Visit note: packaging machine builder, cam-driven carton line

The customer needs a stud type cam follower: a roller on its own threaded stud, bolted to a swinging lever and pressed on a plate cam by a spring. Their present rollers clog with carton dust. Volume is 20,000 a year.

What it must fit:
- The cam profile is ground for a 40 mm roller (0 / -0.05). The track is 40 HRC, 16 mm wide, and starts 3 mm from the lever's face.
- The lever is 18 mm thick, with an 18 H7 bore and a 32 mm machined pad. Their M18x1.5 nut and washer take 15 mm together and are tightened to 65 N m.
- There is 25 mm of room in front of the lever's face, and 42 mm behind that face, lever included.
- The fitter holds the head with a 1.2 x 8 mm flat screwdriver.
- Grease comes at up to 5 bar, from a gun at either end or through the lever. They stock 6 mm drive-in nipples. The lever's 3 mm drilling meets the bore 8 mm behind the face, on the side away from the cam.

What it must do:
- Carry 3.5 kN peak every cycle, 1.5 kN equivalent load, always radial and from the cam's side.
- Survive a 10 kN jam and roll on as before.
- Last 20,000 hours at an average of 500 rpm, with runs at 2,500 rpm.
- Accept a track out of parallel by 3 mm per metre.
- Have no more than 0.05 mm of radial play, or the cartons land out of place.
- Keep the turning part at least 0.5 mm off the lever.
- Keep out carton dust and oil mist, from -10 to +80 °C.
- Weigh under 0.3 kg, because the lever swings fast.
- Arrive greased and in one piece. Fitters work overhead and cannot catch loose parts.

## Design

**What the cam and the lever ask**

The cam fixes the roller at 40 mm. Its track runs from 3 to 19 mm off the lever, so its middle is 11 mm out and the load hangs on a cantilever. Three load cases matter: 3.5 kN each cycle for strength, 1.5 kN for life, and 10 kN in a jam for permanent dents. All are radial, so side faces need only stop the roller from wandering.

**Needles straight on the stud**

A ball bearing is the first idea. A 17 x 40 x 12 mm one has a static capacity of about 4.8 kN, less than half the jam load. Two side by side reach only 9.6 kN, and at 24 mm wide they leave 1 mm of the 25 mm room for end stops.

A plain bush on a 22 mm journal would carry the load. With friction of 0.1 it makes 1,500 N x 0.1 x 0.011 m x 52 rad/s = 86 W at average speed, which is too much heat for a 40 mm roller.

Needles fit. I use 26 catalogue rollers, 2 x 11.8 mm, between a 22 mm raceway and a 26 mm ring bore. Their static capacity by ISO 76 is 44 x (1 - 2/24) x 26 x 11.2 x 2 = 23.5 kN, and I rate the follower at 22.8 kN. A separate inner ring would add a piece and a fit and gain nothing, because the stud must step up from 18 mm anyway to form a shoulder. The needles therefore run on the stud itself.

Without a cage, 37 needles would fit and add about 40 % capacity. The jam does not need it, and at 2,500 rpm neighbouring needles would rub on each other. I choose the cage.

**A thick ring with a slight crown**

With no housing round it, the ring must bear a point load itself. It is 7 mm thick over the needles. Even if a jam squeezed it between two opposite points, the bending stress would be 0.318 x 10,000 N x 16.5 mm / 117 mm³ = 450 MPa, which is low for hardened 100Cr6.

A straight tread would ride on one edge of a tilted track. A 500 mm crown moves the contact by only 500 x 0.003 = 1.5 mm at the customer's tilt. With ring, cage and needles centred, that stays in the middle third of the needles, so their full length remains loaded. Contact pressure at 3.5 kN on a flat stretch of track is about 1,200 MPa; a 100 mm crown would raise it to about 1,750 MPa.

The ring is 20 mm wide with 1.4 mm corners, and the corners stay off the 16 mm track at both ends of the float.

**Closing the roller and bolting it up**

One end stop is the stud's own flange, 30.7 mm across and 3.4 mm thick. The other must go on last. A snap ring could hold the roller, but it could not carry the nut's clamping force. A loose washer clamped by the nut would fall off before mounting.

I press a 3.5 mm side plate on an 18.53 mm seat. The press fit holds the unit together in the box. On the machine, the nut clamps the plate between the stud's shoulder and the lever. Tightening to 65 N m gives about 65 / (0.2 x 0.018) = 18 kN. The shoulder's 57 mm² flat then sees about 320 MPa, which the case-hardened faces bear easily.

The stops are 14.6 mm apart. The ring's land is 14.3 mm and the cage 14.2 mm, so both stay free however hard the nut is pulled.

**Keeping dust out and letting grease through**

A narrow gap would cost no friction, but carton dust would get in. I accept rubbing lips. Each nitrile seal is moulded on a thin steel case and snaps into a groove in the ring. Its lip runs on the rim of the flange or plate and leans outward, so that it holds back dust and lifts when old grease is pushed out.

The stud has a 5 mm bore, a 6 mm port at each end, and 3 mm cross holes to the raceway and to the lever's drilling. Both cross holes face the same way, so a follower lined up with the lever's feed also has its raceway hole off the loaded side. Cup plugs close the end ports that the ordered grease feed leaves unused: both for a feed through the lever, as modelled, and only the far one for a gun at one end. They are driven in before delivery, because loose ones would be two parts to catch overhead, and a port left open lets grease run straight through.

The screwdriver slot crosses the head's port. It is 1.4 mm wide with a curved floor 3 mm deep, so the blade bears below the countersink. The 8 mm blade stops 1.9 mm deep, clear of the plug, which starts at 2.7 mm.

**How each piece is made at 20,000 a year**

- The stud is 16MnCr5, cold headed with its thread rolled. Its steps therefore fall from flange to tip. Ends, ports, holes and slot are cut, then it is case hardened with the thread kept soft, and ground. A relief at the flange's root gives the wheel room to run out.
- The ring is turned from 100Cr6 tube, hardened through, ground and honed. Both ends are alike, for two similar chuckings.
- The side plate is 16MnCr5, turned and parted from tube in one chucking, case hardened and ground.
- The cage is DC01 strip: pockets punched, rolled round, laser welded and case hardened. Bars and end rings are at least as wide as the strip is thick, for the punch.
- The seal cases are pressed from DC01 strip in a progressive die and phosphated for the rubber's bond. The seals are compression moulded over them, with parting lines off the sealing bands.

Needles and cup plugs are bought. Nut, washer and nipple are the customer's.

**Order of assembly**

Needles go into the greased cage inside a loading sleeve, because the pockets hold them only inward. The ring slides over, and a seal snaps into each end. This roller goes over the stud's raceway, the first lip climbing the sloped edge of the flange. The side plate is pressed down to its shoulder through the second lip. Last, the plugs are driven to the floor of their ports.

**Check against the brief**

- Cam and lever fit: met. The tread is 40 mm (0 / -0.05) and the shank 18 h7. The thread runs from 17.5 to 36.5 mm behind the lever's face; lever, washer and nut end at 33 mm. The 30.7 mm side plate sits within the 32 mm pad.
- Room: met for the follower itself, with 21.5 mm in front and 36.5 mm behind. A nipple has 3.5 or 5.5 mm left to stand out; whether the stocked one fits isn't shown until the customer gives its height.
- 3.5 kN peak: met by calculation for the follower. Tilt and float can move the contact out to 12.5 mm, so at the lever's face the shank sees 3,500 x 12.5 / 569 = 77 MPa in bending plus 77 MPa from the nut. The bending's amplitude is 38 MPa, and even tripled at a notch it is 115 MPa, against a fatigue limit of about 390 MPa (half the core's tensile strength). The pressure on the customer's cam, above 1,200 MPa where the profile is convex, must be worked out from its smallest convex radius, which we need from the customer, and is to be confirmed by a wear test.
- 10 kN jam: met by calculation for the follower. With the load 1.95 mm off their middle, the needles' ends carry 2.05 times the mean, as if under 20.5 kN, and the rating is 22.8 kN. The shank sees 220 + 77 = 297 MPa, and its core yields at about 590 MPa. Contact pressure rises to about 1,700 MPa, so whether the 40 HRC cam takes a mark is to be tested; if it does, the track must be harder.
- Life: the dynamic capacity is estimated at 14 kN, which gives (14 / 1.5)^(10/3) = 1,700 million turns, or 57,000 hours. To be tested.
- 2,500 rpm: to be tested. Seal drag is estimated at 0.06 N m, which makes 16 W. The lips are what limit speed, to about 3,200 rpm.
- Tilt: met for the tread, whose edges stay unloaded: even in a jam the contact ends 1.85 + 4.7 = 6.55 mm from the track's middle, inside its 8 mm. With ring, cage and needles at opposite ends of their float, the load sits 1.5 + 0.45 = 1.95 mm off the needles' middle, just past the middle third (1.87 mm). The effect on the needles' ends is to be tested with the life; should they suffer, a 400 mm crown would bring the load back to 1.2 + 0.45 = 1.65 mm.
- Radial play: met, 0.02 mm nominal and about 0.03 mm at the limits.
- Clearance to the lever: met, 0.65 mm with the ring hard against the plate; tolerances take less than 0.1 mm of it.
- Temperature: met for the materials, since nitrile stands -20 °C and lasts at 100 °C. Self-heating at top speed is to be tested.
- Dust, oil mist and 5 bar greasing: to be tested.
- Mass: met, about 0.25 kg.
- Delivered greased and in one piece: met. The side plate's press fit holds the follower together, and its plugs are already driven in.
- Screwdriver: the blade fits, but the slot takes only about 10 N m. Friction under the plate must hold the rest of the tightening torque. To be tested. A nipple in the head's port would cover the slot, so it can go in only after tightening.

Three burdens stay with the fitter. For a feed through the lever, the shank's hole must be lined up with the drilling, since about 20° off the stud shuts the grease out; the slot lies square to the hole, but looks the same half a turn round. An unused lever drilling left open lets grease run straight through. Where grease comes from an end port, the raceway hole must still be turned away from the cam.

design.py (build123d, millimetres) builds the pieces and their assembly, and ends with product, the parts list, where each made piece names the folder of its shop programs. Its other words: bodies: what moves as one, the first standing still; joins: how the copies of a body hold; joints: a tree, each at 0 in the pose drawn; couples: gears, screws, belts and cables; order: each copy with the way it comes from, and how far; show: about six seconds of the product at work; stands: false if it is held, hung or bolted down; mounted: what a wall, door or bench holds; planet: wheels on a carrier; part_of: the larger machine; carries: the load of its use; yearly: how many are made in a year; spec: the ratings, loads, sizes and flows of such a product; fills: oil, gas, sand, potting or vacuum in a vessel, not drawn; tolerances: datums, sizes and fits that matter, by piece.

FILE: design.py
"""Stud type cam follower with a crowned ring, caged needles and two lip seals."""
from math import cos, pi, radians, sin, sqrt, tan

from build123d import *


# Stud; its heights count from the head's face
STUD_L = 58
HEAD_W = 21.5  # over flange and side plate
FLANGE_D, FLANGE_T, FLANGE_EDGE = 30.7, 3.4, 0.4
LIP_LEAD, LIP_RISE = 1.2, 0.6  # the lead-in that a seal's lip climbs
RACE_D = 22
RADIAL_PLAY = 0.02  # comes off the raceway
RELIEF_W, RELIEF_DEPTH, RELIEF_RAMP, RELIEF_R = 1.3, 0.2, 0.7, 0.4  # grinding relief at the flange's root
SHOULDER_EDGE, ROOT_R = 0.4, 0.3  # the edge lifts the needles as the stud goes in
SEAT_D, SEAT_L, SEAT_LEAD, SEAT_GRIP = 18.5, 3.3, 0.5, 0.03  # press seat; it ends inside the side plate
SHANK_D = 18  # ISO 286 h7, for an H7 hole in the frame
SHANK_END, TAPER_L = 36.7, 0.8  # the taper ends one pitch short of the thread to clear the rolls
THREAD_D, THREAD_PITCH, THREAD_L, TIP_EDGE = 18, 1.5, 19, 1  # ISO 965 M18x1.5-6g, rolled
THREAD_ALLOWANCE = 0.1  # puts the pitch diameter in the middle of 6g
PORT_D, PORT_L = 6, 6  # H8, for a 6 mm drive-in nipple or cup plug
SINK_D, BORE_D = 9, 5
TIP_SINK_D = 7  # at the second port, in the threaded end
CROSS_D, CROSS_SINK_D, SHANK_HOLE = 3, 3.6, 8  # grease holes; the shank's, which the frame covers or feeds, counts from the side plate
SLOT_W, SLOT_DEPTH, SLOT_R = 1.4, 3, 8

# Side plate
PLATE_T = 3.5
PLATE_BORE_LEAD, PLATE_BORE_RISE = 0.6, 0.45  # for the press fit, clear of the seat's root

RING_D, RING_W, CROWN_R, RING_CORNER = 40, 20, 500, 1.4
RECESS_D, RECESS_EDGE = 33.6, 0.3
GROOVE_D, GROOVE_W = 34.3, 1.3
AXIAL_PLAY = 0.3
BORE_EDGE = 0.4

# Needles: ISO 3096, grade G2
NEEDLES, NEEDLE_D, NEEDLE_L, NEEDLE_END_R = 26, 2, 11.8, 0.3

# Cage: its bars span the pitch circle and guide the needles on their flanks; the pockets narrow inward, so that the
# cage rides on the needles clear of the stud, and the needles stay in the ring without the stud
CAGE_ID, CAGE_T, CAGE_W = 22.8, 0.8, 14.2
POCKET_W, POCKET_L, POCKET_R = 2.03, 12, 0.3  # in the flat strip

# Seal, as moulded, before rim and lip are squeezed; its heights count from the floor of the recess
SEAL_H, SEAL_BEAD_D, SEAL_BEAD_W = 2.2, 33.2, 0.6
RIM_GRIP, RIM_LEAD, RIM_BAND = 0.3, 0.6, 0.3  # the grip is on the groove's diameter; the rim slopes both ways, to snap past the mouth
LIP_GRIP, LIP_BAND, LIP_ROOT = 0.1, 0.3, 0.5  # the lip leans outward; its grip is radial, and the squeezed rim adds 0.2 to it

# Seal case: the collared steel ring that the rubber is bonded to; it keeps the seal square and backs its rim
CASE_D, CASE_BORE, CASE_H, CASE_T, CASE_R = 33, 31.2, 1.1, 0.4, 0.2  # the collar is ironed to half the strip

# Cup plugs, driven to the floor of the end ports that are not fed; this follower is fed through the frame, so it has both
PLUG_L, PLUG_T, PLUG_CORNER, PLUG_GRIP = 3.3, 0.4, 0.7, 0.08

SHOULDER_Z = HEAD_W - PLATE_T
MID_Z = (FLANGE_T + SHOULDER_Z) / 2
THREAD_Z = STUD_L - THREAD_L
NECK_D = THREAD_D - 0.65 * THREAD_PITCH - THREAD_ALLOWANCE
RING_BORE = RACE_D + 2 * NEEDLE_D
LAND_W = SHOULDER_Z - FLANGE_T - AXIAL_PLAY
PITCH_R = (RACE_D + NEEDLE_D - RADIAL_PLAY / 2) / 2
CAGE_MID_R = (CAGE_ID + CAGE_T) / 2
NEEDLE_ANGLES = [i * 360 / NEEDLES for i in range(NEEDLES)]
CROSS_HOLES = [(RACE_D, MID_Z), (SHANK_D, HEAD_W + SHANK_HOLE)]
AXIS_Z = RING_D / 2
FLANGE_R, RACE_R, SEAT_R = FLANGE_D / 2, (RACE_D - RADIAL_PLAY) / 2, (SEAT_D + SEAT_GRIP) / 2
SEAT_END = SHOULDER_Z + SEAT_L
RIM_R, LIP_R, COLLAR_R = (GROOVE_D + RIM_GRIP) / 2, FLANGE_R - LIP_GRIP, (CASE_BORE + CASE_T) / 2

# Stretches of outline, as (radius, height)
STUD_FLANGE = [(FLANGE_R, FLANGE_T - LIP_LEAD), (FLANGE_R - LIP_RISE, FLANGE_T)]
STUD_RELIEF = [(RACE_R - RELIEF_DEPTH, FLANGE_T), (RACE_R - RELIEF_DEPTH, FLANGE_T + RELIEF_W - RELIEF_RAMP), (RACE_R, FLANGE_T + RELIEF_W)]
STUD_SHOULDER = [(RACE_R, SHOULDER_Z - SHOULDER_EDGE), (RACE_R - SHOULDER_EDGE, SHOULDER_Z), (SEAT_R, SHOULDER_Z)]
STUD_LEAD = [(SEAT_R, SEAT_END - SEAT_LEAD), (SHANK_D / 2, SEAT_END)]
PLATE_RIM = [(FLANGE_R - LIP_RISE, 0), (FLANGE_R, LIP_LEAD), (FLANGE_R, PLATE_T - LIP_LEAD), (FLANGE_R - LIP_RISE, PLATE_T)]
PLATE_BORE = [(SEAT_D / 2 + PLATE_BORE_RISE, PLATE_T), (SEAT_D / 2, PLATE_T - PLATE_BORE_LEAD), (SEAT_D / 2, PLATE_BORE_LEAD), (SEAT_D / 2 + PLATE_BORE_RISE, 0)]
CASE_BOND = [(CASE_BORE / 2, CASE_H), (COLLAR_R, CASE_H), (COLLAR_R, CASE_T), (CASE_D / 2, CASE_T), (CASE_D / 2, 0)]


def corners(sketch, *points):
    """The sketch's vertices at the given (radius, height) points."""
    return [sketch.vertices().sort_by_distance((r, z, 0))[0] for r, z in points]


def make_stud():
    neck, thread = NECK_D / 2, THREAD_D / 2
    with BuildPart() as stud:
        with BuildSketch(Plane.XZ) as section:
            Polygon((0, 0), (FLANGE_R, 0), *STUD_FLANGE, *STUD_RELIEF, *STUD_SHOULDER, *STUD_LEAD, (SHANK_D / 2, SHANK_END),
                    (neck, SHANK_END + TAPER_L), (neck, THREAD_Z), (thread, THREAD_Z), (thread, STUD_L), (0, STUD_L), align=None)
            chamfer(corners(section, (FLANGE_R, 0)), FLANGE_EDGE)
            chamfer(corners(section, (thread, STUD_L)), TIP_EDGE)
            fillet(corners(section, (SEAT_R, SHOULDER_Z)), ROOT_R)
            fillet(corners(section, STUD_RELIEF[0]), RELIEF_R)
        revolve(axis=Axis.Z)
        Hole(BORE_D / 2)
        for end, sink in ((Plane.XY.reverse(), SINK_D), (Plane.XY.offset(STUD_L), TIP_SINK_D)):
            with Locations(end):
                CounterSinkHole(PORT_D / 2, sink / 2, PORT_L, counter_sink_angle=90)
        for d, z in CROSS_HOLES:
            with Locations(Plane((0, d / 2, z), z_dir=(0, 1, 0))):
                CounterSinkHole(CROSS_D / 2, CROSS_SINK_D / 2, d / 2, counter_sink_angle=90)
        with BuildSketch(Plane.XZ):
            with Locations((0, SLOT_DEPTH - SLOT_R)):
                Circle(SLOT_R)
        extrude(amount=SLOT_W / 2, both=True, mode=Mode.SUBTRACT)
    return stud.part


def make_outer_ring():
    face, land = RING_W / 2, LAND_W / 2
    bore, recess, groove = RING_BORE / 2, RECESS_D / 2, GROOVE_D / 2
    edge = RING_D / 2 - CROWN_R + sqrt(CROWN_R**2 - face**2)
    side = [(bore, land), (groove, land), (groove, land + GROOVE_W), (recess, land + GROOVE_W), (recess, face), (edge, face)]
    with BuildPart() as ring:
        with BuildSketch(Plane.XZ) as section:
            with BuildLine():
                Polyline(*[(r, -z) for r, z in reversed(side)], *side)
                ThreePointArc((edge, face), (RING_D / 2, 0), (edge, -face))
            make_face()
            fillet(corners(section, (edge, face), (edge, -face)), RING_CORNER)
            chamfer(corners(section, (recess, face), (recess, -face)), RECESS_EDGE)
            chamfer(corners(section, (bore, land), (bore, -land)), BORE_EDGE)
        revolve(axis=Axis.Z)
    return ring.part


def make_side_plate():
    with BuildPart() as plate:
        with BuildSketch(Plane.XZ):
            Polygon(*PLATE_RIM, *PLATE_BORE, align=None)
        revolve(axis=Axis.Z)
    return plate.part


def make_cage():
    """A punched strip, rolled round and welded at the pocket on +x; it bends at the pockets, and the bars keep their width."""
    with BuildPart() as pocket:
        for out in (-CAGE_T, CAGE_T):
            with BuildSketch(Plane.YZ.offset(CAGE_MID_R + out)):
                RectangleRounded(POCKET_W + 2 * out * tan(pi / NEEDLES), POCKET_L, POCKET_R)
        loft()
    with BuildPart() as cage:
        with BuildSketch():
            Circle(CAGE_ID / 2 + CAGE_T)
            Circle(CAGE_ID / 2, mode=Mode.SUBTRACT)
        extrude(amount=CAGE_W / 2, both=True)
        with PolarLocations(0, NEEDLES):
            add(pocket.part, mode=Mode.SUBTRACT)
    return cage.part


def make_needle():
    with BuildPart() as needle:
        Cylinder(NEEDLE_D / 2, NEEDLE_L)
        fillet(needle.edges().filter_by(GeomType.CIRCLE), NEEDLE_END_R)
    return needle.part


def make_seal_case():
    with BuildPart() as case:
        with BuildSketch(Plane.XZ) as section:
            Polygon((CASE_BORE / 2, 0), *reversed(CASE_BOND), align=None)
            fillet(corners(section, (CASE_BORE / 2, 0)), CASE_T)
            fillet(corners(section, CASE_BOND[2]), CASE_R)
        revolve(axis=Axis.Z)
    return case.part


def make_seal():
    bead = SEAL_BEAD_D / 2
    with BuildPart() as seal:
        with BuildSketch(Plane.XZ) as section:
            Polygon(*CASE_BOND, (RIM_R, RIM_LEAD), (RIM_R, RIM_LEAD + RIM_BAND), (bead, GROOVE_W), (bead, SEAL_H), (bead - SEAL_BEAD_W, SEAL_H),
                    (COLLAR_R, CASE_H + LIP_ROOT), (LIP_R + LIP_BAND, SEAL_H), (LIP_R, SEAL_H), (LIP_R, SEAL_H - LIP_BAND), align=None)
            fillet(corners(section, CASE_BOND[2]), CASE_R)
        revolve(axis=Axis.Z)
    return seal.part


def make_plug():
    with BuildPart() as plug:
        with BuildSketch():
            Circle((PORT_D + PLUG_GRIP) / 2)
        extrude(amount=PLUG_L)
        fillet(plug.edges().sort_by(Axis.Z)[0], PLUG_CORNER)
        offset(amount=-PLUG_T, openings=plug.faces().sort_by(Axis.Z)[-1])
    return plug.part


if __name__ == "__main__":
    head = Location((0, 0, AXIS_Z), (-90, 0, 0))
    middle = head * Pos(Z=MID_Z)
    floors = [middle * Rot(X=flip) * Pos(Z=LAND_W / 2) for flip in (180, 0)]
    seal, case, needle, plug = make_seal(), make_seal_case(), make_needle(), make_plug()
    assembly = Compound(children=[
        head * make_stud(),  # Stud-1
        middle * make_outer_ring(),  # Outer ring-1
        middle * make_cage(),  # Cage-1
        *[middle * Rot(Z=-a) * Pos(X=PITCH_R) * needle for a in NEEDLE_ANGLES],  # Needle
        *[floor * seal for floor in floors],  # Seal
        *[floor * case for floor in floors],  # Seal case
        head * Pos(Z=SHOULDER_Z) * make_side_plate(),  # Side plate-1
        *[head * floor * plug for floor in (Pos(Z=PORT_L) * Rot(X=180), Pos(Z=STUD_L - PORT_L))],  # Plug
    ])

ALONG, BACK, CENTRE = [0, 1, 0], [0, -1, 0], [0, MID_Z, AXIS_Z]
RAYS = {i + 1: [cos(radians(a)), 0, sin(radians(a))] for i, a in enumerate(NEEDLE_ANGLES)}

product = {
    "name": "Stud type cam follower 40 x 20, M18x1.5",
    "yearly": 20000,
    "part_of": "cam-driven packaging machine",
    "pieces": {
        "Stud": {"folder": "stud", "material": "case-hardening steel 16MnCr5", "finish": "steel"},
        "Outer ring": {"folder": "outer_ring", "material": "bearing steel 100Cr6", "finish": "steel"},
        "Side plate": {"folder": "side_plate", "material": "case-hardening steel 16MnCr5", "finish": "steel"},
        "Cage": {"folder": "cage", "material": "steel DC01", "finish": "steel"},
        "Seal": {"folder": "seal", "material": "rubber NBR", "finish": "black rubber"},
        "Seal case": {"folder": "seal_case", "material": "steel DC01", "finish": "steel"},
        "Needle": {"bought": f"needle roller {NEEDLE_D} x {NEEDLE_L} ISO 3096 G2, hardened and ground", "material": "bearing steel 100Cr6", "finish": "steel", "grams": 0.29},
        "Plug": {"bought": f"cup plug {PORT_D} x {PLUG_L} for a grease port", "material": "steel DC01", "finish": "zinc steel", "grams": 0.25},
    },
    "bodies": {"stud": ["Stud-1", "Side plate-1", "Plug-1", "Plug-2"], "ring": ["Outer ring-1", "Seal-1", "Seal-2", "Seal case-1", "Seal case-2"], "cage": ["Cage-1"],
               **{f"needle {i}": [f"Needle-{i}"] for i in RAYS}},
    "joins": [["Side plate-1", "Stud-1", "press"], ["Plug-1", "Stud-1", "press"], ["Plug-2", "Stud-1", "press"],
              ["Seal-1", "Seal case-1", "overmould"], ["Seal-2", "Seal case-2", "overmould"],
              ["Seal-1", "Outer ring-1", "snap"], ["Seal-2", "Outer ring-1", "snap"]],
    "joints": [
        {"name": "ring", "type": "hinge", "on": "stud", "moves": "ring", "at": CENTRE, "axis": ALONG},
        {"name": "cage", "type": "hinge", "on": "stud", "moves": "cage", "at": CENTRE, "axis": ALONG},
        *[{"name": f"needle {i}", "type": "hinge", "on": "cage", "moves": f"needle {i}", "at": [PITCH_R * x, MID_Z, AXIS_Z + PITCH_R * z], "axis": ALONG}
          for i, (x, _, z) in RAYS.items()],
    ],
    "couples": [
        {"follows": "cage", "drive": "ring", "ratio": RING_BORE / (RING_BORE + RACE_D), "between": ["Needle-1", "Outer ring-1"], "friction": True, "planet": True},
        *[{"follows": f"needle {i}", "drive": "cage", "ratio": RACE_D / NEEDLE_D, "between": [f"Needle-{i}", "Stud-1"], "friction": True, "planet": True} for i in RAYS],
    ],
    "order": [
        {"put": ["Stud-1"]},
        *[{"group": f"seal {i}", "steps": [{"put": [f"Seal case-{i}"]}, {"put": [f"Seal-{i}"], "from": way, "travel": 4}]} for i, way in ((1, BACK), (2, ALONG))],
        {"group": "roller", "steps": [
            {"put": ["Cage-1"]},
            *[{"put": [f"Needle-{i}"], "from": ray, "travel": 5} for i, ray in RAYS.items()],  # a loading sleeve holds them until the ring is on
            {"put": ["Outer ring-1"], "from": ALONG, "travel": 25},
            # A sleeve on its bead pushes each seal to the floor of the recess
            {"put": ["@seal 1"], "from": BACK, "travel": 8},
            {"put": ["@seal 2"], "from": ALONG, "travel": 8}]},
        {"put": ["@roller"], "from": ALONG, "travel": 60},
        {"put": ["Side plate-1"], "from": ALONG, "travel": 45},
        {"put": ["Plug-1"], "from": BACK, "travel": 10},
        {"put": ["Plug-2"], "from": ALONG, "travel": 10},
    ],
    "show": [{"move": {"ring": 720}, "seconds": 4, "steady": True}, {"move": {"ring": 360}, "seconds": 2}],
    "carries": [{"on": ["Outer ring-1"], "newtons": 3850}],  # track capacity; it comes from above, away from the raceway's grease hole
    "fills": [{"in": "Outer ring-1", "of": "lithium grease", "litres": 0.0005}],  # in the room between ring, stud and seals
    "stands": False,
    "mounted": ["Stud-1"],  # the host's nut also clamps the side plate between shoulder and frame
    "tolerances": {
        "Stud": {"general": "ISO 2768-mK", "datums": [[RACE_R + 2, 0, FLANGE_T], [RACE_R, 0, MID_Z]], "features": [
            {"at": [RACE_R, 0, MID_Z], "size": "js5", "ra": 0.2},
            {"at": [(RACE_R + SEAT_R) / 2, 0, SHOULDER_Z], "place": 0.03},  # sets the end play of ring and cage
            {"at": [SEAT_R, 0, SHOULDER_Z + SEAT_L / 2], "size": "js5", "ra": 0.4},
            {"at": [SHANK_D / 2, 0, HEAD_W + SHANK_HOLE], "size": "h7", "position": 0.02, "ra": 0.8},
            {"at": [FLANGE_R, 0, FLANGE_T / 2], "size": "h8", "position": 0.03, "ra": 0.4},
            *[{"at": [PORT_D / 2, 0, z], "size": "H8"} for z in (PORT_L - 1, STUD_L - PORT_L + 1)]]},
        "Outer ring": {"general": "ISO 2768-mK", "datums": [[RING_D / 2 - 2, 0, -RING_W / 2], [RING_BORE / 2, 0, 0]], "features": [
            {"at": [RING_BORE / 2, 0, 0], "size": "JS5", "ra": 0.1},
            {"at": [RING_D / 2, 0, 0], "size": [-0.05, 0], "position": 0.02, "ra": 0.4},  # ISO 7063 crowned tread, and its run-out
            {"at": [RING_D / 2 - 2, 0, RING_W / 2], "size": [-0.12, 0]},  # ISO 7063 width
            *[{"at": [GROOVE_D / 2, 0, side * (LAND_W + GROOVE_W) / 2], "size": "JS10", "ra": 1.6} for side in (-1, 1)],
            *[{"at": [(RING_BORE + RECESS_D) / 4, 0, side * LAND_W / 2], "place": 0.05, "ra": 0.8} for side in (-1, 1)]]},
        "Side plate": {"general": "ISO 2768-mK", "datums": [[RACE_R, 0, 0], [SEAT_D / 2, 0, PLATE_T / 2]], "features": [
            {"at": [SEAT_D / 2, 0, PLATE_T / 2], "size": "H6", "ra": 0.4},
            {"at": [RACE_R, 0, PLATE_T], "place": 0.03, "ra": 0.4},
            {"at": [FLANGE_R, 0, PLATE_T / 2], "size": "h8", "position": 0.03, "ra": 0.4}]},
        "Cage": {"general": "ISO 2768-mK", "datums": [[-CAGE_MID_R, 0, -CAGE_W / 2]], "features": [
            {"at": [-CAGE_MID_R, 0, CAGE_W / 2], "place": 0.1},
            {"at": [-CAGE_ID / 2, 0, (CAGE_W + POCKET_L) / 4], "size": "JS11"},
            {"at": [-CAGE_MID_R, POCKET_W / 2, 0], "place": 0.035}]},  # each pocket; its punch sets the width within 0.03 and the length within 0.05
        "Seal": {"features": [{"at": [RIM_R, 0, RIM_LEAD + RIM_BAND / 2], "size": [-0.1, 0.1]},
                              {"at": [LIP_R, 0, SEAL_H - LIP_BAND / 2], "size": [-0.1, 0.1]}]},
    },
    "spec": {
        "size": [RING_D, STUD_L, RING_D], "grams": 250,
        "rpm": 3200,
        "celsius": [-20, 120],  # the nitrile lips bear 100 for good and 120 briefly
        "mates": [["Stud-1", "M18x1.5"], ["Stud-1", "shank 18 h7"]],
        "loads": [{"on": "Outer ring-1", "newtons": rating, "way": [0, 0, -1], "at": [0, MID_Z, RING_D]} for rating in (14000, 22800)],  # dynamic, static
        # Grease is fed through the frame, and the plugs shut both end ports; for a gun at one end, that end's plug is left out
        "flows": [{"of": "grease", "bar": 5, "in": [0, HEAD_W + SHANK_HOLE, AXIS_Z - SHANK_D / 2 + 1], "out": [0, MID_Z, AXIS_Z - RACE_R + 1], "bore": CROSS_D}],
    },
}
